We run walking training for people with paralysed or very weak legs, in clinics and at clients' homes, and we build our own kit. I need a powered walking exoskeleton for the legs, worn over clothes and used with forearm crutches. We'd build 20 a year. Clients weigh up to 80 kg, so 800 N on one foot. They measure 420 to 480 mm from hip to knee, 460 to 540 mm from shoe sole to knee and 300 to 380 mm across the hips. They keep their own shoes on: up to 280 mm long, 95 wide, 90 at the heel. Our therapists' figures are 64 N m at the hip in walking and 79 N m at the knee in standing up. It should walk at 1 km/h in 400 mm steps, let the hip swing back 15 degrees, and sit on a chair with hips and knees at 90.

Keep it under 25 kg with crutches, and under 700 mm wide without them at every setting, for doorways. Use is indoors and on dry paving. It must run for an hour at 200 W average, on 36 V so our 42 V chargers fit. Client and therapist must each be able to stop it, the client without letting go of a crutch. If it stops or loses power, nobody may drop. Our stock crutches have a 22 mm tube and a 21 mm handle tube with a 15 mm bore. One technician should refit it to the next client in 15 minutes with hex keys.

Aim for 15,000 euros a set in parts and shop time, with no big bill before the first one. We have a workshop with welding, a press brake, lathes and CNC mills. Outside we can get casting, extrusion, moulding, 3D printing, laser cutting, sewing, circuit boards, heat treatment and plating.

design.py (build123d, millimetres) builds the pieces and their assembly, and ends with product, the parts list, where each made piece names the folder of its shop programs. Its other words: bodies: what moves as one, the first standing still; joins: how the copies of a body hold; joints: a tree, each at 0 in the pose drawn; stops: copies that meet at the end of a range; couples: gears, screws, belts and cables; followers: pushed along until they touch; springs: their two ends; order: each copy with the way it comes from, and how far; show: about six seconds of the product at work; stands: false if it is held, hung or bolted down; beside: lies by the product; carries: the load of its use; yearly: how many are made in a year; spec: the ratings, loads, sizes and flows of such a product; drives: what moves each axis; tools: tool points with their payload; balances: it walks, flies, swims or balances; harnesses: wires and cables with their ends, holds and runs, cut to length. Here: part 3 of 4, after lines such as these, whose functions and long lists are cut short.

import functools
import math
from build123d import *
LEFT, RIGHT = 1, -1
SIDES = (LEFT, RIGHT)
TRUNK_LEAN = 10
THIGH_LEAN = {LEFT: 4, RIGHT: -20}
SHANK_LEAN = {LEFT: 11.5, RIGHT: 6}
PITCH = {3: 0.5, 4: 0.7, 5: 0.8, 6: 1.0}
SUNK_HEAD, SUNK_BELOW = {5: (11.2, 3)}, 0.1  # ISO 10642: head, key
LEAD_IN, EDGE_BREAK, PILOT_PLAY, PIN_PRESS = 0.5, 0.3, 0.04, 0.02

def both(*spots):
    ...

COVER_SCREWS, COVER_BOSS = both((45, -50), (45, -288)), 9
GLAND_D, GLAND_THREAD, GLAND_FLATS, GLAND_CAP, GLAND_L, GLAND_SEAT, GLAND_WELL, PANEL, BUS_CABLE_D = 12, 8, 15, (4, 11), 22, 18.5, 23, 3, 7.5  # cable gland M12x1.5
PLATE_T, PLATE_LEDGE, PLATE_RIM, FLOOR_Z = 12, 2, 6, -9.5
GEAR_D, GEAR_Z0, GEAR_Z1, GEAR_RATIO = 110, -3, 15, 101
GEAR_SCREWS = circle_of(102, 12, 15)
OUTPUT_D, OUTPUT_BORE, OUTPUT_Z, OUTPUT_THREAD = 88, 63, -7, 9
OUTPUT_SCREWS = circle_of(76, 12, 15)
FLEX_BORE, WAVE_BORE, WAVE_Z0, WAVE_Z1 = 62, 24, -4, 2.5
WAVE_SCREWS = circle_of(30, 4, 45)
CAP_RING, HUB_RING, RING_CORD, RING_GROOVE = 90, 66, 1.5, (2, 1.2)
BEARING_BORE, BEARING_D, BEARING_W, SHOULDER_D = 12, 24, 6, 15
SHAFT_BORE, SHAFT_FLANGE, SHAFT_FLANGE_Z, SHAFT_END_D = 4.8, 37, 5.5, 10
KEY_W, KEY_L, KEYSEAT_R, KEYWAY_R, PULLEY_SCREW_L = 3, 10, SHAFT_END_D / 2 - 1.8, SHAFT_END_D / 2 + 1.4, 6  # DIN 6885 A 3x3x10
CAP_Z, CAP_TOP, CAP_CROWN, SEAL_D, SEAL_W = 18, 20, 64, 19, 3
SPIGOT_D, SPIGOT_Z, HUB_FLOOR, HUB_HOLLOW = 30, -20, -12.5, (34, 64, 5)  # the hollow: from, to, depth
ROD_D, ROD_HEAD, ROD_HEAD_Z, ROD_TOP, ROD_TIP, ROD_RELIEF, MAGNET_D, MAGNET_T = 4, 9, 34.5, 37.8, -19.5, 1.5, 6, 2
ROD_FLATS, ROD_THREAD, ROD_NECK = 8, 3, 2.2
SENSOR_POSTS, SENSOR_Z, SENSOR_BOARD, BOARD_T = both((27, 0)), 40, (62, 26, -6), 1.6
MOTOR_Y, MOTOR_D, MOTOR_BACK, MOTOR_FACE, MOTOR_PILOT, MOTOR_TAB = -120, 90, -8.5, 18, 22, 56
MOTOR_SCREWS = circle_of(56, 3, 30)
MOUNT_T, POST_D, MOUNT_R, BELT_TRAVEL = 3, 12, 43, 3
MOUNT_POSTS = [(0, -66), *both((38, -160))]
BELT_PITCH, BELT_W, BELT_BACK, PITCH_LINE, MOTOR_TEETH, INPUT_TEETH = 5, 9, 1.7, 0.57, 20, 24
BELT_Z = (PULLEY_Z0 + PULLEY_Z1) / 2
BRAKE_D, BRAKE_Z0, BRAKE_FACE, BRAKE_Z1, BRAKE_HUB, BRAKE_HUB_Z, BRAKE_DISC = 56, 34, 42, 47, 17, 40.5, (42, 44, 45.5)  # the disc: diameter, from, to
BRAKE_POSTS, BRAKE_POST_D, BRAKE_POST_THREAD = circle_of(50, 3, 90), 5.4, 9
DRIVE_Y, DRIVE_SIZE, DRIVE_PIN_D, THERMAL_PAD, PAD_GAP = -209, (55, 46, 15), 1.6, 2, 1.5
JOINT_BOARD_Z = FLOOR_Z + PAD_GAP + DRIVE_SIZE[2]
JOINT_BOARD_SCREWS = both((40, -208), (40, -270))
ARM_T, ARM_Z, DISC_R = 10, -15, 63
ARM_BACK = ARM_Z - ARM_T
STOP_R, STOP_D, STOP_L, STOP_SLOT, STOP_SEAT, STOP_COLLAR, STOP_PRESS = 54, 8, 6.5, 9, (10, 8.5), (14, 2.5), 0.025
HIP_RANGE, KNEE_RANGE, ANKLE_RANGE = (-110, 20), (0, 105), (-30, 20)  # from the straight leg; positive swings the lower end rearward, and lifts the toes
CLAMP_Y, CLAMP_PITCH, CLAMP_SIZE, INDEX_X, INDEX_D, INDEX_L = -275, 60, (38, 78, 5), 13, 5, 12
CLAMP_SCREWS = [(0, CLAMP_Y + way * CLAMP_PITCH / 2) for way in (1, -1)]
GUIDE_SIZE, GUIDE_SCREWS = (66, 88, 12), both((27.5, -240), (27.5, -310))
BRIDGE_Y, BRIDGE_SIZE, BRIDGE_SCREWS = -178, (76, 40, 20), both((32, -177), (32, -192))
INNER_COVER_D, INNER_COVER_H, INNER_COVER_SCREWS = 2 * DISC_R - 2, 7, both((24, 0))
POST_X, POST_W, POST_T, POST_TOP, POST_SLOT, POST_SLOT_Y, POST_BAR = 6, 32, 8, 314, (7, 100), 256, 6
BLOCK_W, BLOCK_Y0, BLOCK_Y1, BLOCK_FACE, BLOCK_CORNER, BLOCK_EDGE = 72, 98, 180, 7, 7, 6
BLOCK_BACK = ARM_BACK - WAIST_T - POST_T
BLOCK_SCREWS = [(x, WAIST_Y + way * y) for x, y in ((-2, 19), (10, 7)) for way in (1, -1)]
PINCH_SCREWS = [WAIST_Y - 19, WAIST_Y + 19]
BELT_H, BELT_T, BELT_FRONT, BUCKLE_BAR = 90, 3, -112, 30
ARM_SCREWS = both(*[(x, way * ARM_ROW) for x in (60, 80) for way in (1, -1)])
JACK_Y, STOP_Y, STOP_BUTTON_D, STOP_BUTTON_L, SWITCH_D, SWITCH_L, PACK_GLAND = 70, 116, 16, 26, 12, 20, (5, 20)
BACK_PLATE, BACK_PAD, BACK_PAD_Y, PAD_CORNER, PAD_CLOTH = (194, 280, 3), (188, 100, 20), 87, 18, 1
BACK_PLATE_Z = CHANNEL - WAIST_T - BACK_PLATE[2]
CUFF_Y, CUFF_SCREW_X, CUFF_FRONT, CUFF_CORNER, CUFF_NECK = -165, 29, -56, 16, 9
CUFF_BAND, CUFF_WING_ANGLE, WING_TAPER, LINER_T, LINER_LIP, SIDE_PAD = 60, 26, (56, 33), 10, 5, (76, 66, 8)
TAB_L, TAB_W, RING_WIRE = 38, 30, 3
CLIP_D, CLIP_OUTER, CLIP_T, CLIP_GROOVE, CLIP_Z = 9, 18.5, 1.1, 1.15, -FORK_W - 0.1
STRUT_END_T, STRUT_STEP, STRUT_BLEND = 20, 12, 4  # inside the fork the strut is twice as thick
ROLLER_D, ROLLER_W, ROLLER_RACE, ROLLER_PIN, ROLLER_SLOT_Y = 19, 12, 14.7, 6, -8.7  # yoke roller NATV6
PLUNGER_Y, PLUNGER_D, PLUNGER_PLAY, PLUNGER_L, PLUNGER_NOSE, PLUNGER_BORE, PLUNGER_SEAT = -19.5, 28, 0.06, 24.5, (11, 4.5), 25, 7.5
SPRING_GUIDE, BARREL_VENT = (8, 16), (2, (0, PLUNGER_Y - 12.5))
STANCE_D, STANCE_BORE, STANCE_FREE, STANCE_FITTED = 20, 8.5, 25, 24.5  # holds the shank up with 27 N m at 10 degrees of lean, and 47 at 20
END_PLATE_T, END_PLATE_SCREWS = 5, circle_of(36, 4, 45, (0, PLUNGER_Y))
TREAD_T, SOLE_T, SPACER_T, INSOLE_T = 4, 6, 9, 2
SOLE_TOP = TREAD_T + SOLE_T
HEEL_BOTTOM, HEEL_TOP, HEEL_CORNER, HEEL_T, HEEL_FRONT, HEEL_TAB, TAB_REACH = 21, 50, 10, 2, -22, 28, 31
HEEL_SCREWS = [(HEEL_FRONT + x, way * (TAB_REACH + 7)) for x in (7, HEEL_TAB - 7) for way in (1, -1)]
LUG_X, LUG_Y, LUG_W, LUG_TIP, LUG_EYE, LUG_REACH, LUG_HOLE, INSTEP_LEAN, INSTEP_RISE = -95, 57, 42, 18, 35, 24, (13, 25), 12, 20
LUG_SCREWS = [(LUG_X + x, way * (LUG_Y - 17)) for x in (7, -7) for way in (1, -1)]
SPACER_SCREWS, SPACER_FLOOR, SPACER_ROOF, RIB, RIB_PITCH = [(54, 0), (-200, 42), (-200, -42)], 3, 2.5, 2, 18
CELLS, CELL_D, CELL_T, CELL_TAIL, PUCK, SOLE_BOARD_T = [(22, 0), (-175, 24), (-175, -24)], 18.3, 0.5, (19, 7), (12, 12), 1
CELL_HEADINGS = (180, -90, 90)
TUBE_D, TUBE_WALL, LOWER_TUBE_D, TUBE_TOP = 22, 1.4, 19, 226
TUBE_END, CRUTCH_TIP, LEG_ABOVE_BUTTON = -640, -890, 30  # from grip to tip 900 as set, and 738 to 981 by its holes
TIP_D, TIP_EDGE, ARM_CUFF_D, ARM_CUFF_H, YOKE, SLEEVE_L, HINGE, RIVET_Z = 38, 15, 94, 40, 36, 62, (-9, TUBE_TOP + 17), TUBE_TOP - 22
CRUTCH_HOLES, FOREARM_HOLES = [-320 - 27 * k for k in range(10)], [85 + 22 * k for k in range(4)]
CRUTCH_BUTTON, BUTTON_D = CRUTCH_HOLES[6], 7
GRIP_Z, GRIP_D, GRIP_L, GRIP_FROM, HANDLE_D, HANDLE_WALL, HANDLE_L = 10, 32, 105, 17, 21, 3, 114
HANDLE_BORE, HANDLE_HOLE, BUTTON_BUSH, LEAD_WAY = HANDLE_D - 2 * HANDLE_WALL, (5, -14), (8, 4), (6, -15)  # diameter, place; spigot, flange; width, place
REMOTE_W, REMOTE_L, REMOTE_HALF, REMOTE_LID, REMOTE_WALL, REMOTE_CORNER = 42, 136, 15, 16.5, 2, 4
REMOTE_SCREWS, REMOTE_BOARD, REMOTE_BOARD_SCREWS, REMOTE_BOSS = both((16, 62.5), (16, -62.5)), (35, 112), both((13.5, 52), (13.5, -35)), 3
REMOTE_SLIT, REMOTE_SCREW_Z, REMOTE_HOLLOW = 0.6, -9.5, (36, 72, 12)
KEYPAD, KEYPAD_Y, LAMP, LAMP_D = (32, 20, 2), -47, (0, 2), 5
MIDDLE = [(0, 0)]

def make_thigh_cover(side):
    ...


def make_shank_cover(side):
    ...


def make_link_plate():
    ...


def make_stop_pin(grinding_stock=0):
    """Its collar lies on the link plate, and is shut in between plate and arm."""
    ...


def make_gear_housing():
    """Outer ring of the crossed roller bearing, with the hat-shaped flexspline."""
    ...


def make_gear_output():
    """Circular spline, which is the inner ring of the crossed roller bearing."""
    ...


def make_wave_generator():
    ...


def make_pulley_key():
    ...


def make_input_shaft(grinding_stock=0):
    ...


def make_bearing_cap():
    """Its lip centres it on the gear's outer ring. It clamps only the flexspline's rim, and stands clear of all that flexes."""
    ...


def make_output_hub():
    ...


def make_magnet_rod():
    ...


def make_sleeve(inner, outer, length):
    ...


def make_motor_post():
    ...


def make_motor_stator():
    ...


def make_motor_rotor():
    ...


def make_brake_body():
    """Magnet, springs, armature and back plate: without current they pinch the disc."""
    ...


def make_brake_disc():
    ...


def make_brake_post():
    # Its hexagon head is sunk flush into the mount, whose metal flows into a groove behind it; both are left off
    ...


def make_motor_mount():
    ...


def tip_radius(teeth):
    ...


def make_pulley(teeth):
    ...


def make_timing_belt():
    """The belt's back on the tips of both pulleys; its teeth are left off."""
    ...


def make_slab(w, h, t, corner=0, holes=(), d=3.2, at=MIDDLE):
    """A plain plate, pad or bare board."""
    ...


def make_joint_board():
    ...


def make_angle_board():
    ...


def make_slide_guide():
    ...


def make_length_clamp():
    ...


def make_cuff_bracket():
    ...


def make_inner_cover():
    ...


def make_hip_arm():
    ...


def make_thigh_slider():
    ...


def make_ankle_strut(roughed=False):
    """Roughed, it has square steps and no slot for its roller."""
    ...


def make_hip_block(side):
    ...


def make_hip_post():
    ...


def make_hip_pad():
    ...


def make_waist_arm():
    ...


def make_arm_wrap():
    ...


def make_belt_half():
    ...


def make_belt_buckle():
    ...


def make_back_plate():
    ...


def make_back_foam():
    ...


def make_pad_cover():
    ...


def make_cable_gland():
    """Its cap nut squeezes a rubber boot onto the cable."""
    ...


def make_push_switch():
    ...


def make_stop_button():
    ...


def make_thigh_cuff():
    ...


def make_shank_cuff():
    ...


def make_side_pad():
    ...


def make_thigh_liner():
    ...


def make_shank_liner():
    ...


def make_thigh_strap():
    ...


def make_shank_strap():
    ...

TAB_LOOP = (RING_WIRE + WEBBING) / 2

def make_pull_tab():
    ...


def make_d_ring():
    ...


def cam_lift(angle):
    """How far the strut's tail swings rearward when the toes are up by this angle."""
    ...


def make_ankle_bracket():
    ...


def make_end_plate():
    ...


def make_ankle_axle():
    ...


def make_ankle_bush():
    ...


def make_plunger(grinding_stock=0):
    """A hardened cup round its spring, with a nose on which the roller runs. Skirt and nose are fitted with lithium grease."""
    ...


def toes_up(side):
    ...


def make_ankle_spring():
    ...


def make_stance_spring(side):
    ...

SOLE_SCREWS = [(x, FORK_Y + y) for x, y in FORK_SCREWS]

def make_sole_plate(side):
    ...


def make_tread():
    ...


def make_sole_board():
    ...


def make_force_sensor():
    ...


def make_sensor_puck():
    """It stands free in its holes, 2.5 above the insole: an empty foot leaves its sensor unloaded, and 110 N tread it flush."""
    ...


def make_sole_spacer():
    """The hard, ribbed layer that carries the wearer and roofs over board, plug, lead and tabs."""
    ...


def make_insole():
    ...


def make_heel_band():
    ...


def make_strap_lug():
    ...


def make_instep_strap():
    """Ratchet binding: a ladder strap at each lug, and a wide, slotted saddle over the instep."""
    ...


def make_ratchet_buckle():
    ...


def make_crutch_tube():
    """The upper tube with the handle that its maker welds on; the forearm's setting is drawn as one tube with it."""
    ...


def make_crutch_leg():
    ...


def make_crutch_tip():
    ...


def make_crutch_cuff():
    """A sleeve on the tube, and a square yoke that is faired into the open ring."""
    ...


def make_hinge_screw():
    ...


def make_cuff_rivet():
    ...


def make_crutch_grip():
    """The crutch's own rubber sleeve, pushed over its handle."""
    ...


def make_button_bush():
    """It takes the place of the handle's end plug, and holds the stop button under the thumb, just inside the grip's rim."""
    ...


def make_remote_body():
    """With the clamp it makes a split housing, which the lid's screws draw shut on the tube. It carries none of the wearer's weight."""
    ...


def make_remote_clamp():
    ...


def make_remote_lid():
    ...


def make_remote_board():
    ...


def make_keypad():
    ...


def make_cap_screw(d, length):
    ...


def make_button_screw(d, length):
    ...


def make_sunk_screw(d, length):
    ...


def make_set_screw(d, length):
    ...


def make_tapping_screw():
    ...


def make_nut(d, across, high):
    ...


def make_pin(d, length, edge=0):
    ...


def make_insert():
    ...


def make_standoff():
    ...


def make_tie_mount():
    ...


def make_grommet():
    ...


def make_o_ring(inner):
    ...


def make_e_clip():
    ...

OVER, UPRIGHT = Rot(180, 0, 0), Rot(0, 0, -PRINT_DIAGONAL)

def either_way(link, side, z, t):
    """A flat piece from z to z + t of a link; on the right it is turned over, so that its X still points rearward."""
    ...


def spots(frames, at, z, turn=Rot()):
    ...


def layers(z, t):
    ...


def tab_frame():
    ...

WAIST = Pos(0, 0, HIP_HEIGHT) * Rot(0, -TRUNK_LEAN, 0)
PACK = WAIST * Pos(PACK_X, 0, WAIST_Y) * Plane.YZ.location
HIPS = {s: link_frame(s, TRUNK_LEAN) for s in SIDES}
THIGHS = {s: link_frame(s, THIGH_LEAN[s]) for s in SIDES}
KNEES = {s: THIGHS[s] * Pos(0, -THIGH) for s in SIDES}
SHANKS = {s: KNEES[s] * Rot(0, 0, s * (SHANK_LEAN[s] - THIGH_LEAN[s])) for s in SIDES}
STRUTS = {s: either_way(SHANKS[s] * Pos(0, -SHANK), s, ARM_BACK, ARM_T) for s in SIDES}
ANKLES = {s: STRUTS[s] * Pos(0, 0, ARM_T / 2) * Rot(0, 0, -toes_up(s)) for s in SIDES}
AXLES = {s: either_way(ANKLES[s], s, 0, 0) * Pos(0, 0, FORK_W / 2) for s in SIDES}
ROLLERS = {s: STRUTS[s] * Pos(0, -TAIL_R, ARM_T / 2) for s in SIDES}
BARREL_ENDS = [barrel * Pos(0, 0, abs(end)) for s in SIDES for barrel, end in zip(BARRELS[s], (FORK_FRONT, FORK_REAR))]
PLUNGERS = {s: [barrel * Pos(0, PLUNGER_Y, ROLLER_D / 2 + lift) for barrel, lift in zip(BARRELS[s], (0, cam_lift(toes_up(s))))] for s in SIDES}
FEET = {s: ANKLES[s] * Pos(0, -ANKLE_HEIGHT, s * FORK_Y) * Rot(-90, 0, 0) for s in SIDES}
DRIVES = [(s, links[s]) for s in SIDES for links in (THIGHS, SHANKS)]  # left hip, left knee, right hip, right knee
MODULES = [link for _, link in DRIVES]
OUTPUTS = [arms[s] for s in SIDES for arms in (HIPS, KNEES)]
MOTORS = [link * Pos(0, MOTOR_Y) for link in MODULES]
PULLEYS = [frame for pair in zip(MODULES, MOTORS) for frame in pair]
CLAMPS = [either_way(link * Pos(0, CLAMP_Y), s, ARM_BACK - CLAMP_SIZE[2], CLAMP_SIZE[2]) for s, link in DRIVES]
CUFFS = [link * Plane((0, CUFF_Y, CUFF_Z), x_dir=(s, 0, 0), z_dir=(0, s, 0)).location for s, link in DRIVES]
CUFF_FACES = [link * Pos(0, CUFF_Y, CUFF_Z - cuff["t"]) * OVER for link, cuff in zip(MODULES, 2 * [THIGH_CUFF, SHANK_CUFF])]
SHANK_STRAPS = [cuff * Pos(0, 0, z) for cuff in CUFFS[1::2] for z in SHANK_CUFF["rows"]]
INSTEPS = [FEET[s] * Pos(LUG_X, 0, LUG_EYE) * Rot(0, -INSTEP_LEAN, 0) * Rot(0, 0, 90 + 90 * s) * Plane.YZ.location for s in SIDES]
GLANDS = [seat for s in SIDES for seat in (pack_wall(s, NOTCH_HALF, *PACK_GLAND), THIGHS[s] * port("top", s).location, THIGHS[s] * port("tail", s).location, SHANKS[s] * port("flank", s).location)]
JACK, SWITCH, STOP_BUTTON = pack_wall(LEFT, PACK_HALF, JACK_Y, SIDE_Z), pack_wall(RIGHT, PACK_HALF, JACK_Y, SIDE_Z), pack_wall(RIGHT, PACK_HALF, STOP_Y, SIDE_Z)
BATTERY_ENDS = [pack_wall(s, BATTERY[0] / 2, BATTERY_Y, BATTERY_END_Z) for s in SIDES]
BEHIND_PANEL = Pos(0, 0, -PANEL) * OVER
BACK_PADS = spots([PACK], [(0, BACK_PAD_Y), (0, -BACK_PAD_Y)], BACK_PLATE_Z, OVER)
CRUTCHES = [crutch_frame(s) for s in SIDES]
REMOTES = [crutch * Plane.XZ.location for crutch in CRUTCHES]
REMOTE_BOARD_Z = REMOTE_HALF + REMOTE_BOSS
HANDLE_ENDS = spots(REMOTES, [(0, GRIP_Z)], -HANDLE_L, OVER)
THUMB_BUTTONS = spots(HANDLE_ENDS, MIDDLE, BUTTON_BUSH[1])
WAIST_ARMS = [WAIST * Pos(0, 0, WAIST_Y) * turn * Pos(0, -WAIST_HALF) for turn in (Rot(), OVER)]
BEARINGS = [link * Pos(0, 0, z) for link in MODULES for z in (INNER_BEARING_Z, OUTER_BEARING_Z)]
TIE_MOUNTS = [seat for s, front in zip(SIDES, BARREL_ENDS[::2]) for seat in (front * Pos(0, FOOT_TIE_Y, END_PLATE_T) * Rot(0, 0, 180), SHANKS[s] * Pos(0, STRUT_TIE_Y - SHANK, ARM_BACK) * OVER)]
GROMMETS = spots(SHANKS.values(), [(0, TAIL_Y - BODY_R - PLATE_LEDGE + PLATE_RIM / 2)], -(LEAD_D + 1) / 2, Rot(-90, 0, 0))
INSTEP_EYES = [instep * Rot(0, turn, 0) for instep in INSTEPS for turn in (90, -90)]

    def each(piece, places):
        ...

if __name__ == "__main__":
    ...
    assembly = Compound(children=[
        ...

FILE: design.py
        SWITCH * BEHIND_PANEL * make_nut(SWITCH_D, 14, 2.5),  # Panel nut-1
        STOP_BUTTON * make_stop_button(),  # Stop button-1
        STOP_BUTTON * BEHIND_PANEL * make_nut(STOP_BUTTON_D, 19, 3),  # Stop button nut-1
        *each(make_cable_gland(), GLANDS),  # Cable gland
        *each(make_nut(GLAND_D, GLAND_FLATS, 3), [seat * BEHIND_PANEL for seat in GLANDS]),  # Gland nut
        PACK * Pos(0, 0, BACK_PLATE_Z) * make_back_plate(),  # Back plate-1
        *each(make_button_screw(6, 25), spots([PACK], ARM_SCREWS, BACK_PLATE_Z, OVER)),  # Width screw
        *each(make_back_foam(), [place * Pos(0, 0, z) for place in BACK_PADS for z in (0, BACK_PAD[2])]),  # Back foam
        *each(make_pad_cover(), BACK_PADS),  # Pad cover
        *each(make_waist_arm(), WAIST_ARMS),  # Waist arm
        *each(make_arm_wrap(), WAIST_ARMS),  # Arm wrap
        HIPS[LEFT] * make_hip_block(LEFT),  # Left hip block-1
        HIPS[RIGHT] * make_hip_block(RIGHT),  # Right hip block-1
        *each(make_hip_arm(), [either_way(HIPS[s], s, ARM_BACK, ARM_T) for s in SIDES]),  # Hip arm
        *each(make_hip_post(), [either_way(HIPS[s], s, BLOCK_BACK, POST_T) for s in SIDES]),  # Hip post
        *each(make_hip_pad(), [either_way(HIPS[s], s, BLOCK_BACK - SIDE_PAD[2], SIDE_PAD[2]) for s in SIDES]),  # Hip pad
        *each(make_button_screw(6, 40), [HIPS[s] * Pos(s * x, y, BLOCK_BACK) * OVER for s in SIDES for x, y in BLOCK_SCREWS]),  # Block screw
        *each(make_set_screw(6, 25), [HIPS[s] * Pos(s * (POST_X + BLOCK_W / 2), y, ARM_Z - ARM_T / 2) * Rot(0, s * 90, 0) for s in SIDES for y in PINCH_SCREWS]),  # Pinch screw
        *each(make_belt_half(), [WAIST * Pos(0, 0, POST_SLOT_Y) * turn for turn in (Rot(), OVER)]),  # Belt half
        WAIST * Pos(BELT_FRONT, 0, POST_SLOT_Y) * make_belt_buckle(),  # Belt buckle-1

        *each(make_link_plate(), MODULES),  # Link plate
        THIGHS[LEFT] * UPRIGHT * make_thigh_cover(LEFT),  # Left thigh cover-1
        SHANKS[LEFT] * UPRIGHT * make_shank_cover(LEFT),  # Left shank cover-1
        THIGHS[RIGHT] * UPRIGHT * make_thigh_cover(RIGHT),  # Right thigh cover-1
        SHANKS[RIGHT] * UPRIGHT * make_shank_cover(RIGHT),  # Right shank cover-1
        *each(make_insert(), spots(MODULES, COVER_SCREWS, 0, OVER)),  # Cover insert
        *each(make_button_screw(3, 16), spots(MODULES, COVER_SCREWS, -PLATE_T, OVER)),  # Cover screw
        *each(make_stop_pin(), spots(MODULES, [(0, -STOP_R)], -PLATE_T)),  # Stop pin
        *each(make_gear_housing(), MODULES),  # Gear housing
        *each(make_gear_output(), OUTPUTS),  # Gear output
        *each(make_wave_generator(), MODULES),  # Wave generator
        *each(make_input_shaft(), MODULES),  # Input shaft
        *each(make_cap_screw(3, 8), spots(MODULES, WAVE_SCREWS, SHAFT_FLANGE_Z)),  # Wave screw
        *each(make_sleeve(BEARING_BORE, 15.8, BEARING_W), BEARINGS),  # Bearing inner ring
        *each(make_sleeve(15.9, BEARING_D, BEARING_W), BEARINGS),  # Bearing outer ring
        *each(make_bearing_cap(), MODULES),  # Bearing cap
        *each(make_sleeve(BEARING_BORE, SEAL_D, SEAL_W), spots(MODULES, MIDDLE, CAP_TOP - SEAL_W)),  # Lip seal
        *each(make_o_ring(CAP_RING), spots(MODULES, MIDDLE, GEAR_Z1 - RING_GROOVE[1] / 2)),  # Cap O-ring
        *each(make_cap_screw(4, 30), spots(MODULES, GEAR_SCREWS, CAP_Z)),  # Gear screw
        *each(make_output_hub(), OUTPUTS),  # Output hub
        *each(make_o_ring(HUB_RING), spots(OUTPUTS, MIDDLE, OUTPUT_Z + RING_GROOVE[1] / 2)),  # Hub O-ring
        *each(make_cap_screw(4, 25), spots(OUTPUTS, OUTPUT_SCREWS, ARM_BACK, OVER)),  # Output screw
        *each(make_inner_cover(), spots(OUTPUTS, MIDDLE, ARM_BACK, OVER)),  # Inner cover
        *each(make_button_screw(3, 12), spots(OUTPUTS, INNER_COVER_SCREWS, ARM_BACK - INNER_COVER_H + 2, OVER)),  # Inner cover screw
        *each(make_magnet_rod(), OUTPUTS),  # Magnet rod
        *each(make_pin(MAGNET_D, MAGNET_T), spots(OUTPUTS, MIDDLE, ROD_TOP - MAGNET_T)),  # Magnet
        *each(make_standoff(), spots(MODULES, SENSOR_POSTS, CAP_TOP)),  # Standoff
        *each(make_angle_board(), spots(MODULES, MIDDLE, SENSOR_Z + BOARD_T, Rot(0, 180, 0))),  # Angle board
        *each(make_button_screw(3, 6), spots(MODULES, SENSOR_POSTS, SENSOR_Z + BOARD_T)),  # Angle board screw

        *each(make_motor_stator(), MOTORS),  # Motor stator
        *each(make_motor_rotor(), MOTORS),  # Motor rotor
        *each(make_motor_mount(), spots(MOTORS, MIDDLE, MOTOR_FACE)),  # Motor mount
        *each(make_button_screw(5, 10), spots(MOTORS, MOTOR_SCREWS, MOTOR_FACE + MOUNT_T)),  # Motor screw
        *each(make_motor_post(), spots(MODULES, MOUNT_POSTS, 0)),  # Motor post
        *each(make_cap_screw(5, 30), spots(MODULES, MOUNT_POSTS, MOTOR_FACE + MOUNT_T)),  # Mount screw
        *each(make_pulley(MOTOR_TEETH), MOTORS),  # Motor pulley
        *each(make_pulley(INPUT_TEETH), MODULES),  # Input pulley
        *each(make_pulley_key(), PULLEYS),  # Pulley key
        *each(make_set_screw(4, PULLEY_SCREW_L), spots(PULLEYS, [(KEYSEAT_R + KEY_W + PULLEY_SCREW_L, 0)], BELT_Z, Rot(0, 90, 0))),  # Pulley screw
        *each(make_timing_belt(), MODULES),  # Timing belt
        *each(make_brake_post(), spots(MOTORS, BRAKE_POSTS, 0)),  # Brake post
        *each(make_pulley_key(), spots(MOTORS, MIDDLE, BRAKE_HUB_Z - BELT_Z)),  # Brake key
        *each(make_brake_body(), MOTORS),  # Brake body
        *each(make_brake_disc(), MOTORS),  # Brake disc
        *each(make_cap_screw(3, 14), spots(MOTORS, BRAKE_POSTS, BRAKE_FACE)),  # Brake screw
        *each(make_slab(*DRIVE_SIZE[:2], THERMAL_PAD), spots(MODULES, [(0, DRIVE_Y)], FLOOR_Z)),  # Thermal pad
        *each(make_slab(*DRIVE_SIZE, 2), spots(MODULES, [(0, DRIVE_Y)], FLOOR_Z + PAD_GAP)),  # Servo drive
        *each(make_joint_board(), spots(MODULES, MIDDLE, JOINT_BOARD_Z)),  # Joint board
        *each(make_sleeve(3.2, 6, JOINT_BOARD_Z), spots(MODULES, JOINT_BOARD_SCREWS, 0)),  # Board spacer
        *each(make_cap_screw(3, 14), spots(MODULES, JOINT_BOARD_SCREWS, JOINT_BOARD_Z + BOARD_T)),  # Joint board screw
        *each(make_slide_guide(), MODULES),  # Slide guide
        *each(make_cap_screw(5, 12), spots(MODULES, GUIDE_SCREWS, FLOOR_Z)),  # Guide screw
        *each(make_length_clamp(), CLAMPS),  # Length clamp
        *each(make_pin(INDEX_D, INDEX_L, LEAD_IN), [link * Pos(s * INDEX_X, CLAMP_Y, ARM_BACK - CLAMP_SIZE[2]) for s, link in DRIVES]),  # Index pin
        *each(make_button_screw(6, 30), spots(MODULES, CLAMP_SCREWS, ARM_BACK - CLAMP_SIZE[2], OVER)),  # Clamp screw
        *each(make_thigh_slider(), [either_way(KNEES[s], s, ARM_BACK, ARM_T) for s in SIDES]),  # Thigh slider

        *each(make_cuff_bracket(), MODULES),  # Cuff bracket
        *each(make_cap_screw(4, 10), spots(MODULES, BRIDGE_SCREWS, FLOOR_Z)),  # Bracket screw
        *each(make_thigh_cuff(), CUFFS[::2]),  # Thigh cuff
        *each(make_shank_cuff(), CUFFS[1::2]),  # Shank cuff
        *each(make_button_screw(6, 16), spots(CUFF_FACES, both((CUFF_SCREW_X, 0)), 0)),  # Cuff screw
        *each(make_side_pad(), CUFF_FACES),  # Side pad
        *each(make_thigh_liner(), CUFFS[::2]),  # Thigh liner
        *each(make_shank_liner(), CUFFS[1::2]),  # Shank liner
        *each(make_thigh_strap(), CUFFS[::2]),  # Thigh strap
        *each(make_shank_strap(), SHANK_STRAPS),  # Shank strap
        *each(make_pull_tab(), [strap * tab_frame() for strap in SHANK_STRAPS]),  # Pull tab
        *each(make_d_ring(), [strap * tab_frame() * Pos(TAB_LOOP, TAB_L) for strap in SHANK_STRAPS]),  # D ring

        *each(make_ankle_strut(), STRUTS.values()),  # Ankle strut
        *each(make_tie_mount(), TIE_MOUNTS),  # Tie mount
        *each(make_grommet(), GROMMETS),  # Grommet
        *each(make_ankle_bush(), [ankle * turn * Pos(0, 0, STRUT_END_T / 2) for ankle in ANKLES.values() for turn in (Rot(), OVER)]),  # Ankle bush
        *each(make_sleeve(ROLLER_PIN, ROLLER_RACE, ROLLER_W), spots(ROLLERS.values(), MIDDLE, -ROLLER_W / 2)),  # Roller inner ring
        *each(make_sleeve(ROLLER_RACE + 0.05, ROLLER_D, ROLLER_W - 1), spots(ROLLERS.values(), MIDDLE, (1 - ROLLER_W) / 2)),  # Roller outer ring
        *each(make_pin(ROLLER_PIN, STRUT_END_T, LEAD_IN), spots(ROLLERS.values(), MIDDLE, -STRUT_END_T / 2)),  # Roller pin
        *each(make_ankle_bracket(), ANKLES.values()),  # Ankle bracket
        *each(make_ankle_axle(), AXLES.values()),  # Ankle axle
        *each(make_e_clip(), spots(AXLES.values(), MIDDLE, CLIP_Z - CLIP_T, Rot(0, 0, -90))),  # Axle clip
        *each(make_plunger(), PLUNGERS[LEFT] + PLUNGERS[RIGHT]),  # Plunger
        PLUNGERS[LEFT][0] * Pos(0, 0, PLUNGER_SEAT) * make_ankle_spring(),  # Left ankle spring-1
        PLUNGERS[RIGHT][0] * Pos(0, 0, PLUNGER_SEAT) * make_ankle_spring(),  # Right ankle spring-1
        PLUNGERS[LEFT][1] * Pos(0, 0, PLUNGER_SEAT) * make_stance_spring(LEFT),  # Left stance spring-1
        PLUNGERS[RIGHT][1] * Pos(0, 0, PLUNGER_SEAT) * make_stance_spring(RIGHT),  # Right stance spring-1
        *each(make_end_plate(), BARREL_ENDS),  # End plate
        *each(make_pin(*SPRING_GUIDE, LEAD_IN), spots(BARREL_ENDS, [(0, PLUNGER_Y)], END_PLATE_T, OVER)),  # Spring guide
        *each(make_button_screw(3, 12), spots(BARREL_ENDS, END_PLATE_SCREWS, END_PLATE_T)),  # End plate screw
        *each(make_tread(), layers(0, TREAD_T)),  # Tread
        FEET[LEFT] * Pos(0, 0, TREAD_T) * make_sole_plate(LEFT),  # Left sole plate-1
        FEET[RIGHT] * Pos(0, 0, TREAD_T) * make_sole_plate(RIGHT),  # Right sole plate-1
        *each(make_sole_spacer(), spots(FEET.values(), MIDDLE, SOLE_TOP)),  # Sole spacer
        *each(make_button_screw(4, 8), spots(FEET.values(), SPACER_SCREWS, SOLE_TOP + SPACER_FLOOR)),  # Spacer screw
        *each(make_insole(), spots(FEET.values(), MIDDLE, SOLE_TOP + SPACER_T)),  # Insole
        *each(make_sole_board(), spots(FEET.values(), MIDDLE, SOLE_TOP)),  # Sole board
        *each(make_force_sensor(), [foot * Pos(*cell, SOLE_TOP + SOLE_BOARD_T) * Rot(0, 0, turn) for foot in FEET.values() for cell, turn in zip(CELLS, CELL_HEADINGS)]),  # Force sensor
        *each(make_sensor_puck(), spots(FEET.values(), CELLS, SOLE_TOP + SOLE_BOARD_T + CELL_T)),  # Sensor puck
        *each(make_sunk_screw(5, 16), [FEET[s] * Pos(x, s * y, TREAD_T + SUNK_BELOW) * OVER for s in SIDES for x, y in SOLE_SCREWS]),  # Sole screw
        *each(make_heel_band(), FEET.values()),  # Heel band
        *each(make_strap_lug(), [foot * Pos(LUG_X, 0) * Rot(0, 0, turn) * Plane.YZ.location for foot in FEET.values() for turn in (0, 180)]),  # Strap lug
        *each(make_button_screw(4, 6), spots(FEET.values(), HEEL_SCREWS + LUG_SCREWS, SOLE_TOP + HEEL_T)),  # Tab screw
        *each(make_instep_strap(), INSTEPS),  # Instep strap
        *each(make_ratchet_buckle(), INSTEPS),  # Ratchet buckle
        *each(make_button_screw(4, 10), spots(INSTEP_EYES, MIDDLE, LUG_Y - HEEL_T, OVER)),  # Instep screw
        *each(make_nut(4, 7, 5), spots(INSTEP_EYES, MIDDLE, LUG_Y + 2.5)),  # Instep nut

        *each(make_crutch_tube(), CRUTCHES),  # Crutch tube
        *each(make_crutch_leg(), CRUTCHES),  # Crutch leg
        *each(make_pin(BUTTON_D, 8, 1), [remote * turn * Pos(0, y, TUBE_D / 2 - 6) for remote in REMOTES for y, turn in ((CRUTCH_BUTTON, Rot()), (FOREARM_HOLES[0], Rot(0, 90, 0)))]),  # Crutch button
        *each(make_crutch_tip(), spots(CRUTCHES, MIDDLE, CRUTCH_TIP)),  # Crutch tip
        *each(make_crutch_cuff(), CRUTCHES),  # Crutch cuff
        *each(make_hinge_screw(), spots([crutch * Plane.YZ.location for crutch in CRUTCHES], [HINGE], YOKE / 2)),  # Cuff hinge screw
        *each(make_cuff_rivet(), spots(REMOTES, [(0, RIVET_Z)], TUBE_D / 2 + 4)),  # Cuff rivet
        *each(make_crutch_grip(), spots(REMOTES, [(0, GRIP_Z)], -GRIP_FROM, OVER)),  # Crutch grip
        *each(make_button_bush(), HANDLE_ENDS),  # Button bush
        *each(make_push_switch(), THUMB_BUTTONS),  # Thumb button
        *each(make_remote_body(), REMOTES),  # Remote body
        *each(make_remote_clamp(), REMOTES),  # Remote clamp
        *each(make_remote_board(), spots(REMOTES, MIDDLE, REMOTE_BOARD_Z)),  # Remote board
        *each(make_tapping_screw(), spots(REMOTES, REMOTE_BOARD_SCREWS, REMOTE_BOARD_Z + BOARD_T)),  # Remote board screw
        *each(make_remote_lid(), spots(REMOTES, MIDDLE, REMOTE_HALF)),  # Remote lid
        *each(make_insert(), spots(REMOTES, REMOTE_SCREWS, REMOTE_HALF, OVER)),  # Remote insert
        *each(make_cap_screw(3, 30), spots(REMOTES, REMOTE_SCREWS, REMOTE_SCREW_Z, OVER)),  # Remote lid screw
        *each(make_keypad(), spots(REMOTES, [(0, KEYPAD_Y)], REMOTE_HALF + REMOTE_LID - KEYPAD[2])),  # Keypad
        *each(make_pin(LAMP_D, 10), spots(REMOTES, [LAMP], REMOTE_HALF + REMOTE_LID - 9.5)),  # Light pipe
    ])


# ======== The product ========

OUT, IN, UP, DOWN, REAR, FRONT = (0, 0, 1), (0, 0, -1), (0, 1, 0), (0, -1, 0), (1, 0, 0), (-1, 0, 0)
HANDS = {LEFT: "left", RIGHT: "right"}
AXES = [f"{HANDS[s]} {joint}" for s in SIDES for joint in ("hip", "knee")]
LINKS = [f"{HANDS[s]} {link}" for s in SIDES for link in ("thigh", "shank")]
COVERS = [f"{link.capitalize()} cover-1" for link in LINKS]
COVER_GLANDS = [[1, 2], [3], [5, 6], [7]]
PACK_GLANDS = [0, 4]


def one(name, k):
    return f"{name}-{k + 1}"


def of(name, k, count=1):
    """The copies of a piece in module, leg or crutch number k."""
    return [one(name, k * count + i) for i in range(count)]


def kit(k, counts):
    return [copy for name, count in counts.items() for copy in of(name, k, count)]


def at(frame, *point):
    return [round(v, 4) for v in (frame * Pos(*point)).position]


def way(frame, direction):
    return [round(v, 6) for v in (frame * Pos(*direction)).position - frame.position]


def put(copies, frame=None, direction=OUT, travel=70):
    step = {"put": [copies] if isinstance(copies, str) else copies}
    return {**step, "from": way(frame, direction), "travel": travel} if frame else step


def laid(copies, how="threaded"):
    return {"put": copies, "in_place": how}


def made(material, finish, *names):
    return {name: {"folder": name.lower().replace(" ", "_"), "material": material, "finish": finish} for name in names}


def standard(sold_as, *names):
    return {name: {"bought": sold_as} for name in names}


def unit(sold_as, material, finish, grams, *threads):
    return {"bought": sold_as, "material": material, "finish": finish, "grams": grams, **({"threads": sum(threads, [])} if threads else {})}


def thread(d, z0, z1, where=MIDDLE, male=False, fine=1):
    return [{"male": male, "d": d, "pitch": PITCH.get(d, fine), "from": [x, y, z0], "to": [x, y, z1]} for x, y in where]


RED, SILVER = "#7d1417 paint", "aluminium"
GEAR_UNIT = "strain wave reducer SHD-25-100-2SH with crossed roller bearing, 47 Nm rated, 110 Nm peak"
MOTOR_UNIT = "flat brushless motor 90 mm 36 V 220 W, 0.6 Nm rated, 1.5 Nm peak, 3600 rpm, 0.3 ohm, keyed shaft, with Hall sensors and 1024-line encoder"
BRAKE_UNIT = "spring-applied brake 56x13, 1.2 Nm, bore 10 with keyway 3, coil 36 V 9 W, lifts from 28 V"
ROLLER_UNIT = "yoke track roller bearing NATV6-PP 6x19x12, sealed and greased, 4.9 kN dynamic, 7.9 kN static"
CRUTCH_UNIT, BINDING_UNIT = "forearm crutch with welded handle, grip height 738 to 981, tubes 22 and 19, 130 kg", "ratchet binding strap 18 mm with saddle"

# Every screw that goes into metal, and the magnet rod, is set with medium threadlocker. The bearings are sealed on both sides, and the magnets are magnetised across their diameter.
PIECES = {
    **made("aluminium 7075-T6", SILVER, "Link plate", "Bearing cap", "Output hub", "Hip arm", "Thigh slider", "Ankle strut", "Ankle bracket", "Hip post", "Thigh cuff", "Length clamp", "End plate"),
    **made("aluminium 7075-T6", "black paint", "Left sole plate", "Right sole plate", "Shank cuff"),
    **made("aluminium 6061-T6", SILVER, "Backpack body", "Back plate", "Waist arm", "Left hip block", "Right hip block", "Motor mount", "Motor post", "Slide guide", "Cuff bracket", "Button bush"),
    **made("aluminium 5052-H32", SILVER, "Battery strap"),
    **made("stainless steel 304", "stainless steel", "Heel band", "Strap lug"),
    **made("stainless steel 303", "stainless steel", "Ankle axle"),
    **made("alloy steel 42CrMo4", "blackened steel", "Input shaft", "Stop pin"),
    **made("spring steel", "blackened steel", "Left ankle spring", "Right ankle spring"),
    **made("brass C360", "brass", "Magnet rod"),
    **made("stainless steel 420", "stainless steel", "Plunger"),
    **made("PA12", RED, "Backpack lid", "Remote lid", *[cover[:-2] for cover in COVERS]),
    **made("PA12", "#b9bcbd paint", "Remote body", "Remote clamp", "Inner cover"),
    **made("PA12", "black paint", "Sole spacer"),
    **made("acrylic", "white plastic", "Lamp window"),
    **made("rubber EPDM", "grey rubber", "Keypad"),
    **made("rubber NR", "black rubber", "Tread", "Insole", "Sensor puck"),
    **made("foam", "black foam", "Battery pad", "Battery end pad", "Back foam", "Hip pad", "Side pad", "Thigh liner", "Shank liner"),
    **made("fabric", "black fabric", "Pad cover", "Belt half", "Thigh strap", "Shank strap", "Pull tab"),
    **made("FR4", "green plastic", "Power board", "Main board", "Joint board", "Angle board", "Sole board", "Remote board"),
    **standard("ISO4762 M3x8", "Wave screw"), **standard("ISO4762 M3x14", "Joint board screw", "Brake screw"), **standard("ISO4762 M3x35", "Lid screw"),
    **standard("ISO4762 M4x10", "Bracket screw"), **standard("ISO4762 M4x25", "Output screw"), **standard("ISO4762 M4x30", "Gear screw"),
    **standard("ISO4762 M5x12", "Guide screw"), **standard("ISO4762 M5x30", "Mount screw"),
    **standard("ISO7380 M3x6", "Pack board screw", "Angle board screw"), **standard("ISO7380 M3x12", "Inner cover screw", "End plate screw"), **standard("ISO7380 M3x16", "Cover screw"),
    **standard("ISO7380 M4x6", "Tab screw"), **standard("ISO7380 M4x8", "Battery screw", "Spacer screw"), **standard("ISO7380 M4x10", "Instep screw"),
    **standard("ISO7380 M5x10", "Motor screw"), **standard("ISO10642 M5x16", "Sole screw"),
    **standard("ISO7380 M6x16", "Cuff screw"), **standard("ISO7380 M6x25", "Width screw"), **standard("ISO7380 M6x30", "Clamp screw"),
    **standard("ISO7380 M6x40", "Block screw"), **standard("ISO4762 M3x30", "Remote lid screw"),
    **standard("ISO4026 M4x6", "Pulley screw"), **standard("ISO4026 M6x25", "Pinch screw"), **standard("TAPPING 2.9x9.5", "Remote board screw"),
    **standard("ISO10511 M4", "Instep nut"), **standard("INSERT M3x6", "Lid insert", "Cover insert", "Remote insert"), **standard("DIN6799 9", "Axle clip"),
    **standard("ISO2338 5x12", "Index pin"), **standard("ISO2338 8x16", "Spring guide"),
    **standard("BEARING 6901", "Bearing inner ring", "Bearing outer ring"), **standard("MAGNET 6x2", "Magnet"),
    **standard("ORING 90x1.5", "Cap O-ring"), **standard("ORING 66x1.5", "Hub O-ring"),
    **dict.fromkeys(("Pulley key", "Brake key"), unit("parallel key DIN 6885 A 3x3x10", "steel", "steel", 0.7)),
    "Roller pin": unit("hardened dowel pin ISO 8734 6m6x20", "steel", "steel", 4.4),
    "Roller inner ring": unit(ROLLER_UNIT, "steel", "steel", 11),
    "Roller outer ring": unit(ROLLER_UNIT, "steel", "steel", 10),
    **dict.fromkeys(("Left stance spring", "Right stance spring"), unit(f"polyurethane spring ISO 10069 {STANCE_D}x{STANCE_BORE}x{STANCE_FREE}, 90 Shore A, 345 N/mm, 7.5 mm stroke", "TPU", "yellow plastic", 8)),
    "Gear housing": unit(GEAR_UNIT, "steel", "blackened steel", 440),
    "Gear output": unit(GEAR_UNIT, "steel", "steel", 390, thread(4, OUTPUT_Z, OUTPUT_Z + OUTPUT_THREAD, OUTPUT_SCREWS)),
    "Wave generator": unit(GEAR_UNIT, "steel", "steel", 100, thread(3, WAVE_Z1, WAVE_Z0, WAVE_SCREWS)),
    "Motor stator": unit(MOTOR_UNIT, "steel", SILVER, 370, thread(5, MOTOR_FACE, MOTOR_FACE - 8, MOTOR_SCREWS)),
    "Motor rotor": unit(MOTOR_UNIT, "steel", "steel", 250),
    "Brake body": unit(BRAKE_UNIT, "steel", "zinc steel", 140),
    "Brake disc": unit(BRAKE_UNIT, "steel", "blackened steel", 18),
    "Brake post": unit("self-clinching blind standoff M3x16 for a 5.4 hole", "steel", "zinc steel", 2.4, thread(3, BRAKE_Z0, BRAKE_Z0 - BRAKE_POST_THREAD)),
    "Motor pulley": unit("timing pulley HTD 5M 20 teeth, bore 10 with keyway 3", "aluminium", SILVER, 20),
    "Input pulley": unit("timing pulley HTD 5M 24 teeth, bore 10 with keyway 3", "aluminium", SILVER, 30),
    "Timing belt": unit("timing belt HTD 350-5M-9", "rubber CR", "black rubber", 12),
    "Lip seal": unit("radial shaft seal 12x19x3 NBR", "rubber NBR", "black rubber", 1),
    "Standoff": unit("hexagon standoff M3x20 male-female", "brass", "brass", 4, thread(3, 0, -5, male=True), thread(3, SENSOR_Z - CAP_TOP, SENSOR_Z - CAP_TOP - 7)),
    "Board spacer": unit("spacer 3.2x6x7", "PA6", "white plastic", 0.2),
    "Servo drive": unit("servo drive module 60 V, 15 A rated, 30 A peak, CANopen, with safe torque off input", "aluminium", "black plastic", 55),
    "Thermal pad": unit("thermal gap pad 55x46x2", "silicone", "grey rubber", 11),
    "Battery": unit("lithium-ion battery pack 10S2P 36 V 8 Ah, high-drain 21700 cells, with 45 A protection board and thermistor", "PVC", "blue plastic", 1510),
    "Charge socket": {"bought": "JACK 5.5x2.1"},
    "Charge socket nut": unit("panel nut M8x1", "brass", "nickel", 0.6, thread(8, 0, 2)),
    "Main switch": unit("latching push switch 12 mm 48 V 2 A", "stainless steel", "stainless steel", 10, thread(SWITCH_D, 0, -10, male=True)),
    "Thumb button": unit("sealed push button 12 mm with leads, normally closed, gold contacts", "PC", "red plastic", 6, thread(SWITCH_D, 0, -sum(BUTTON_BUSH), male=True)),
    "Stop button": unit("emergency stop button 16 mm, two normally closed contacts with positive opening, 30 V 3 A", "PC", "red plastic", 18, thread(STOP_BUTTON_D, 0, -10, male=True)),
    "Stop button nut": unit("panel nut M16x1", "PA6", "black plastic", 1, thread(STOP_BUTTON_D, 0, 3)),
    "Cable gland": unit("cable gland M12x1.5 with anti-kink boot, for cables of 6.5 to 8 mm", "PA6", "black plastic", 5, thread(GLAND_D, 0, -GLAND_THREAD, male=True, fine=1.5)),
    "Gland nut": unit("lock nut M12x1.5", "brass", "nickel", 2, thread(GLAND_D, 0, 3, fine=1.5)),
    "Panel nut": unit("panel nut M12x1", "brass", "nickel", 1, thread(SWITCH_D, 0, 2.5)),
    "Force sensor": unit("film force sensor FSR UX 402 Short with solder tabs, 0.5 to 150 N", "PET", "black plastic", 0.2),
    "Ankle bush": unit("flanged bush 12x14x9, PTFE-lined bronze", "bronze", "bronze", 4),
    "Grommet": unit("slit grommet for 3.4 mm cable", "rubber EPDM", "black rubber", 0.2),
    "Tie mount": unit("adhesive cable tie mount 12.5x12.5", "PA6", "black plastic", 0.3),
    "Arm wrap": unit("hook-and-loop sleeve, neoprene 2.5 mm", "fabric", "dark grey fabric", 12),
    "Belt buckle": unit("side-release buckle for 90 mm webbing", "acetal (POM)", "black plastic", 55),
    "D ring": unit("D ring 30 mm", "steel", "blackened steel", 6),
    "Instep strap": unit(BINDING_UNIT, "TPU", "#d9d8b4 plastic", 38),
    "Ratchet buckle": unit(BINDING_UNIT, "aluminium", "chrome", 15),
    "Crutch tube": unit(CRUTCH_UNIT, "aluminium", SILVER, 255),
    "Crutch leg": unit(CRUTCH_UNIT, "aluminium", SILVER, 88),
    "Crutch button": unit(CRUTCH_UNIT, "steel", "chrome", 2),
    "Crutch tip": unit(CRUTCH_UNIT, "rubber", "dark grey rubber", 40),
    "Crutch cuff": unit(CRUTCH_UNIT, "PP", "dark grey plastic", 75),
    "Cuff hinge screw": unit(CRUTCH_UNIT, "steel", "chrome", 7),
    "Cuff rivet": unit(CRUTCH_UNIT, "aluminium", SILVER, 0.3),
    "Crutch grip": unit(CRUTCH_UNIT, "rubber", "black rubber", 60),
    "Light pipe": unit("light pipe 5x10", "PC", "white plastic", 0.3),
}
for pulley, teeth in (("Motor pulley", MOTOR_TEETH), ("Input pulley", INPUT_TEETH)):
    PIECES[pulley]["threads"] = [{"male": False, "d": 4, "pitch": PITCH[4], "from": [tip_radius(teeth) - 2, 0, BELT_Z], "to": [KEYWAY_R, 0, BELT_Z]}]
PIECES["Magnet rod"]["threads"] = thread(ROD_THREAD, HUB_FLOOR - ROD_RELIEF, ROD_TIP, male=True)
PIECES["Output hub"]["threads"] = thread(ROD_THREAD, HUB_FLOOR, SPIGOT_Z)
PIECES["Button bush"]["threads"] = thread(SWITCH_D, BUTTON_BUSH[1], -BUTTON_BUSH[0])

# What moves as one. Thigh, shank, pelvis and crutch are set to their wearer by pins and screws; they stand at one setting and are no joints here
ON_LINK = {"Link plate": 1, "Cover insert": 4, "Cover screw": 4, "Stop pin": 1, "Gear housing": 1, "Bearing cap": 1, "Lip seal": 1, "Cap O-ring": 1, "Gear screw": 12,
           "Standoff": 2, "Angle board": 1, "Angle board screw": 2, "Motor stator": 1, "Motor mount": 1, "Motor screw": 3, "Motor post": 3, "Mount screw": 3, "Timing belt": 1,
           "Brake post": 3, "Brake body": 1, "Brake screw": 3, "Thermal pad": 1, "Servo drive": 1, "Joint board": 1, "Board spacer": 4, "Joint board screw": 4, "Slide guide": 1, "Guide screw": 4,
           "Length clamp": 1, "Index pin": 1, "Clamp screw": 2, "Cuff bracket": 1, "Bracket screw": 4, "Cuff screw": 2, "Side pad": 1}
ON_OUTPUT = {"Gear output": 1, "Output hub": 1, "Hub O-ring": 1, "Output screw": 12, "Inner cover": 1, "Inner cover screw": 2, "Magnet rod": 1, "Magnet": 1}
ON_INPUT = {"Wave generator": 1, "Input shaft": 1, "Wave screw": 4, "Bearing inner ring": 2, "Input pulley": 1}
ON_ROTOR = {"Motor rotor": 1, "Motor pulley": 1, "Brake key": 1, "Brake disc": 1}
ON_THIGH = {"Thigh slider": 1, "Thigh cuff": 1, "Thigh liner": 1, "Thigh strap": 1}
ON_SHANK = {"Ankle strut": 1, "Grommet": 1, "Ankle bush": 2, "Roller inner ring": 1, "Roller pin": 1, "Shank cuff": 1, "Shank liner": 1, "Shank strap": 2, "Pull tab": 2, "D ring": 2}
ON_FOOT = {"Ankle bracket": 1, "Ankle axle": 1, "Axle clip": 1, "End plate": 2, "Spring guide": 2, "End plate screw": 8, "Tread": 1, "Sole spacer": 1, "Spacer screw": 3, "Insole": 1, "Sole board": 1,
           "Force sensor": 3, "Sensor puck": 3, "Sole screw": 4, "Heel band": 1, "Strap lug": 2, "Tab screw": 8, "Instep strap": 1, "Ratchet buckle": 1, "Instep screw": 2, "Instep nut": 2}
ON_CRUTCH = {"Crutch tube": 1, "Crutch leg": 1, "Crutch button": 2, "Crutch tip": 1, "Crutch cuff": 1, "Cuff hinge screw": 1, "Cuff rivet": 1, "Crutch grip": 1, "Button bush": 1, "Thumb button": 1,
             "Remote body": 1, "Remote clamp": 1, "Remote board": 1, "Remote board screw": 4, "Remote lid": 1, "Remote insert": 4, "Remote lid screw": 4, "Keypad": 1, "Light pipe": 1}

# Pins, bushes and lip seals are drawn at their nominal size, and are sold with a little more.
# Hips and knees run to the controller's limits. The stop pin meets the end of its slot only beyond them: by 2 degrees at the straight knee, and by 5 elsewhere.
bodies, joins, joints, couples, stops, followers, springs = {"waist": []}, [], [], [], [], [], []

for k, (side, link) in enumerate(DRIVES):
    axis, knee = AXES[k], k % 2
    upper = LINKS[k - 1] if knee else "waist"
    bodies[upper] += kit(k, ON_OUTPUT) + [one("Bearing outer ring", 2 * k)]
    bodies[LINKS[k]] = (kit(k, ON_LINK) + kit(k // 2, ON_SHANK if knee else ON_THIGH) + [COVERS[k], one("Bearing outer ring", 2 * k + 1)]
                        + [one(name, i) for i in COVER_GLANDS[k] for name in ("Cable gland", "Gland nut")])
    bodies[f"{axis} input"] = kit(k, ON_INPUT) + [one("Pulley key", 2 * k), one("Pulley screw", 2 * k)]
    bodies[f"{axis} rotor"] = kit(k, ON_ROTOR) + [one("Pulley key", 2 * k + 1), one("Pulley screw", 2 * k + 1)]
    drawn = SHANK_LEAN[side] - THIGH_LEAN[side] if knee else THIGH_LEAN[side] - TRUNK_LEAN
    hinge = {"type": "hinge", "axis": [0, -1, 0]}
    joints += [{"name": axis, **hinge, "on": upper, "moves": LINKS[k], "at": at(link, 0, 0, 0), "range": [end - drawn for end in (KNEE_RANGE if knee else HIP_RANGE)]},
               {"name": f"{axis} input", **hinge, "on": LINKS[k], "moves": f"{axis} input", "at": at(link, 0, 0, 0)},
               {"name": f"{axis} rotor", **hinge, "on": LINKS[k], "moves": f"{axis} rotor", "at": at(link, 0, MOTOR_Y, 0)}]
    couples += [{"follows": f"{axis} input", "drive": axis, "ratio": -GEAR_RATIO, "between": [one("Wave generator", k), one("Gear housing", k)], "unit": True},
                {"follows": f"{axis} rotor", "drive": f"{axis} input", "between": [one("Motor pulley", k), one("Input pulley", k)], "belt": one("Timing belt", k)}]
    joins += [[one("Stop pin", k), one("Link plate", k), "press"], [one("Index pin", k), one("Length clamp", k), "press"],
              [one("Lip seal", k), one("Bearing cap", k), "press"], [one("Magnet", k), one("Magnet rod", k), "glue"],
              [one("Servo drive", k), one("Joint board", k), "solder"], [one("Thermal pad", k), one("Link plate", k), "glue"],
              [one("Side pad", k), one("Shank cuff" if knee else "Thigh cuff", k // 2), "glue"], *[[post, one("Motor mount", k), "press"] for post in of("Brake post", k, 3)],
              *[[ring, one("Input shaft", k), "press"] for ring in of("Bearing inner ring", k, 2)], *[[insert, COVERS[k], "press"] for insert in of("Cover insert", k, 4)]]

for k, side in enumerate(SIDES):
    hand, ankle, lift = HANDS[side], ANKLES[side], cam_lift(toes_up(side))
    foot, plate, strut, bracket, roller = f"{hand} foot", f"{hand.capitalize()} sole plate-1", one("Ankle strut", k), one("Ankle bracket", k), one("Roller outer ring", k)
    travel = [end - toes_up(side) for end in ANKLE_RANGE]
    foot_tie, strut_tie = of("Tie mount", k, 2)
    bodies[foot] = kit(k, ON_FOOT) + [plate, foot_tie]
    bodies[f"{hand} shank"].append(strut_tie)
    joints.append({"name": f"{hand} ankle", "type": "hinge", "on": f"{hand} shank", "moves": foot, "at": at(ankle, 0, 0, 0), "axis": [0, 1, 0], "range": travel,
                   "holds_by": "load"})  # the wearer moves it against two springs, which bring it back to the upright shank
    bodies[f"{hand} roller"] = [roller]
    joints.append({"name": f"{hand} roller", "type": "hinge", "on": f"{hand} shank", "moves": f"{hand} roller", "at": at(ROLLERS[side], 0, 0, 0), "axis": [0, 1, 0]})
    stops += [{"joint": f"{hand} ankle", "at": end, "between": [bracket, strut]} for end in travel]
    for i, (end, kind, drawn) in enumerate((("front", "ankle", 0), ("rear", "stance", lift))):
        plunger, copy, spring, face = f"{hand} {end} plunger", one("Plunger", 2 * k + i), f"{hand.capitalize()} {kind} spring-1", PLUNGERS[side][i]
        bodies[plunger] = [copy]
        bodies[(plunger, foot)[i]].append(spring)  # the coil is led by its cup, the polyurethane spring by its pin
        joints.append({"name": plunger, "type": "slide", "on": foot, "moves": plunger, "at": at(face, 0, 0, 0), "axis": way(face, OUT), "range": [-drawn, abs(cam_lift(ANKLE_RANGE[i])) - drawn + 0.1]})
        stops.append({"joint": plunger, "at": -drawn, "between": [copy, bracket]})
        followers.append({"joint": plunger, "between": [copy, roller], "toward": -1})
        joins.append([one("Spring guide", 2 * k + i), one("End plate", 2 * k + i), "press"])
        springs.append({"copy": spring, "from": [foot, at(BARREL_ENDS[2 * k + i], 0, PLUNGER_Y, 0)], "to": [plunger, at(face, 0, 0, PLUNGER_SEAT)]})
    joins += [[foot_tie, one("End plate", 2 * k), "glue"], [strut_tie, strut, "glue"], [one("Tread", k), plate, "glue"], [one("Sole board", k), plate, "glue"]]
    joins += [[one(a, k), one(b, k), how] for a, b, how in (
        ("Thigh liner", "Thigh cuff", "glue"), ("Shank liner", "Shank cuff", "glue"), ("Thigh strap", "Thigh cuff", "tie"), ("Belt half", "Hip post", "tie"),
        ("Roller pin", "Ankle strut", "press"), ("Button bush", "Crutch tube", "glue"),
        ("Insole", "Sole spacer", "glue"), ("Hip pad", "Hip post", "glue"), ("Keypad", "Remote lid", "glue"), ("Light pipe", "Remote lid", "glue"))]
    joins += [[one("Belt half", k), "Belt buckle-1", "tie"], [one("Back foam", 2 * k), "Back plate-1", "glue"], [*of("Back foam", k, 2), "glue"],
              [one("Pad cover", k), one("Back foam", 2 * k + 1), "glue"], *[[bush, strut, "press"] for bush in of("Ankle bush", k, 2)]]
    for sensor, puck in zip(of("Force sensor", k, 3), of("Sensor puck", k, 3)):
        joins += [[sensor, one("Sole board", k), "glue"], [puck, sensor, "glue"]]  # the sensor sticks by its own backing, and its two tabs are soldered beside it
    for strap, tab, ring in zip(*(of(name, k, 2) for name in ("Shank strap", "Pull tab", "D ring"))):
        joins += [[strap, one("Shank cuff", k), "tie"], [tab, strap, "sew"], [tab, ring, "tie"]]

joins += [["Battery pad-1", "Battery-1", "glue"], *[[foam, "Battery-1", "glue"] for foam in of("Battery end pad", 0, 2)], *[[insert, "Backpack lid-1", "press"] for insert in of("Lid insert", 0, 6)], *[[pane, "Backpack lid-1", "glue"] for pane in of("Lamp window", 0, 2)]]

# ---- Order of assembly

def waist_steps():
    steps = [put("Backpack body-1")]
    fittings = [*[(one("Cable gland", i), one("Gland nut", i), GLANDS[i]) for i in PACK_GLANDS], ("Main switch-1", "Panel nut-1", SWITCH),
                ("Charge socket-1", "Charge socket nut-1", JACK), ("Stop button-1", "Stop button nut-1", STOP_BUTTON)]
    for fitting, nut, seat in fittings:
        steps += [put(fitting, seat, OUT, 35), {"put": [nut], "path": [way(seat, (0, 0, -26)), way(PACK, (0, 0, 40))]}]
    steps.append({"group": "battery", "steps": [put("Battery-1"), *[put(one("Battery end pad", k), seat, OUT, 20) for k, seat in enumerate(BATTERY_ENDS)]]})
    steps += [put(copies, PACK) for copies in ("Power board-1", "Main board-1", of("Pack board screw", 0, 8), "@battery", "Battery pad-1", "Battery strap-1", of("Battery screw", 0, 4))]
    steps += [put(copies, PACK, IN) for copies in (*of("Waist arm", 0, 2), "Back plate-1", of("Width screw", 0, 8), *of("Back foam", 0, 4), *of("Pad cover", 0, 2))]
    for k, side in enumerate(SIDES):
        hip = HIPS[side]
        steps += [put(one("Hip arm", k), hip), put(f"{HANDS[side].capitalize()} hip block-1", hip), put(one("Hip post", k), hip, IN), put(of("Block screw", k, 4), hip, IN),
                  put(of("Pinch screw", k, 2), hip, (side, 0, 0), 35), put(one("Hip pad", k), hip, IN), laid(of("Arm wrap", k), "wound")]
    return steps


def lid_steps():
    return [{"group": "lid", "steps": [put("Backpack lid-1"), put(of("Lid insert", 0, 6), PACK, IN, 15), put(of("Lamp window", 0, 2), PACK, OUT, 10)]},
            put("@lid", PACK), put(of("Lid screw", 0, 6), PACK, IN)]


def module_steps(k):
    # Both bearings are pressed on before cap and hub, with the other end of the shaft on an anvil: no force passes through the gear or a bearing's balls.
    # The endless belt goes over the flanges while the motor is loose, which is then drawn back in its slots
    link, axis = MODULES[k], AXES[k]
    bearings = [[one("Bearing inner ring", i), one("Bearing outer ring", i)] for i in (2 * k, 2 * k + 1)]
    motor = [put(one("Motor mount", k)), put(of("Brake post", k, 3), link, IN), put([one("Motor stator", k), one("Motor rotor", k)], link, IN), put(of("Motor screw", k, 3), link),
             put(one("Pulley key", 2 * k + 1), link, REAR, 10), put(one("Motor pulley", k), link), put(one("Pulley screw", 2 * k + 1), link, REAR), put(one("Brake key", k), link, REAR, 10)]
    steps = [put(one("Link plate", k)), *[put(one(name, k), link, IN) for name in ("Stop pin", "Slide guide", "Cuff bracket")],
             *[put(copies, link) for copies in (of("Guide screw", k, 4), of("Bracket screw", k, 4), kit(k, {"Gear housing": 1, "Gear output": 1, "Wave generator": 1}),
                                                one("Input shaft", k), of("Wave screw", k, 4), bearings[1])], put(bearings[0], link, IN),
             *[put(copies, link) for copies in (one("Cap O-ring", k), one("Bearing cap", k), of("Gear screw", k, 12), one("Lip seal", k))],
             *[put(copies, link, IN) for copies in (one("Hub O-ring", k), one("Output hub", k))],
             put(one("Pulley key", 2 * k), link, REAR, 10), put(one("Input pulley", k), link), put(one("Pulley screw", 2 * k), link, REAR),
             put(one("Magnet rod", k), link), put(one("Magnet", k), link),
             put(of("Motor post", k, 3), link), put(f"@{axis} motor", link), laid(of("Timing belt", k), "wound"), put(of("Mount screw", k, 3), link),
             put([one("Brake body", k), one("Brake disc", k)], link), put(of("Brake screw", k, 3), link),
             *[put(copies, link) for copies in (of("Standoff", k, 2), one("Angle board", k), of("Angle board screw", k, 2), one("Thermal pad", k), of("Board spacer", k, 4),
                                                f"@{axis} board", of("Joint board screw", k, 4))]]
    return [{"group": f"{axis} motor", "steps": motor}, {"group": f"{axis} board", "steps": [put(one("Joint board", k)), put(one("Servo drive", k), link, IN)]},
            {"group": f"{axis} module", "steps": steps}, put(f"@{axis} module", link),
            *[put(copies, link, IN) for copies in (of("Output screw", k, 12), one("Inner cover", k), of("Inner cover screw", k, 2))]]


def cover_steps(k):
    link, name = MODULES[k], f"{AXES[k]} cover"
    steps = [put(COVERS[k]), put(of("Cover insert", k, 4), link, IN, 15)]
    for i in COVER_GLANDS[k]:
        steps += [put(one("Cable gland", i), GLANDS[i], OUT, 30), {"put": of("Gland nut", i), "path": [way(GLANDS[i], (0, 0, -15)), way(link, (0, 0, -45))]}]
    return [{"group": name, "steps": steps}, put(f"@{name}", link), put(of("Cover screw", k, 4), link, IN)]


def clamp_steps(k):
    link, name = MODULES[k], f"{LINKS[k]} clamp"
    return [{"group": name, "steps": [put(one("Length clamp", k)), put(one("Index pin", k), link, OUT, 20)]}, put(f"@{name}", link, IN), put(of("Clamp screw", k, 2), link, IN)]


def foot_steps(k, side):
    foot, ankle, hand, bushes = FEET[side], ANKLES[side], HANDS[side], of("Ankle bush", k, 2)
    steps = [put(f"{hand.capitalize()} sole plate-1"), put(one("Ankle bracket", k), foot), put(of("Sole screw", k, 4), foot, IN), put(one("Tread", k), foot, IN)]
    for i, kind in enumerate(("ankle", "stance"), 2 * k):
        steps += [{"group": f"end plate {i + 1}", "steps": [put(one("End plate", i)), put(one("Spring guide", i), BARREL_ENDS[i], IN, 20)]},
                  *[put(copies, BARREL_ENDS[i]) for copies in (one("Plunger", i), f"{hand.capitalize()} {kind} spring-1", f"@end plate {i + 1}", of("End plate screw", i, 4))]]
    steps += [put(one("Tie mount", 2 * k), ankle, FRONT),
              *[put(copies, foot) for copies in (one("Heel band", k), of("Strap lug", k, 2), of("Tab screw", k, 8), one("Sole board", k), of("Force sensor", k, 3), of("Sensor puck", k, 3))]]
    strut = [put(one("Ankle strut", k)), put(bushes[0], ankle, OUT, 15), put(bushes[1], ankle, IN, 15), put(one("Tie mount", 2 * k + 1), SHANKS[side], IN, 15),
             put([one("Roller inner ring", k), one("Roller outer ring", k)], STRUTS[side], REAR, 30), put(one("Roller pin", k), ankle, OUT, 25)]
    return [{"group": f"{hand} strut", "steps": strut}, put(f"@{hand} strut", SHANKS[side], DOWN, 170), *clamp_steps(2 * k + 1),
            {"group": f"{hand} sole", "steps": steps}, put(f"@{hand} sole", SHANKS[side], DOWN), put(one("Ankle axle", k), AXLES[side], OUT, 40), put(one("Axle clip", k), ankle, UP, 20),
            put(one("Grommet", k), SHANKS[side]), *[put(copies, foot) for copies in (one("Sole spacer", k), of("Spacer screw", k, 3), one("Insole", k), kit(k, {"Instep strap": 1, "Ratchet buckle": 1}))],
            *[put(one(name, i), INSTEP_EYES[i], direction, 20) for i in (2 * k, 2 * k + 1) for name, direction in (("Instep screw", IN), ("Instep nut", OUT))]]


def cuff_steps(k):
    link, leg, kind = MODULES[k], k // 2, ("Thigh", "Shank")[k % 2]
    return [put(one(f"{kind} cuff", leg), link, IN, 12), put(of("Cuff screw", k, 2), link, IN, 30), put(one("Side pad", k), link, IN, 20),
            put(one(f"{kind} liner", leg), CUFFS[k], OUT, 140), laid(of(f"{kind} strap", leg, 1 + k % 2)),
            *([put(of("D ring", leg, 2), CUFFS[k], FRONT), laid(of("Pull tab", leg, 2))] if k % 2 else [])]
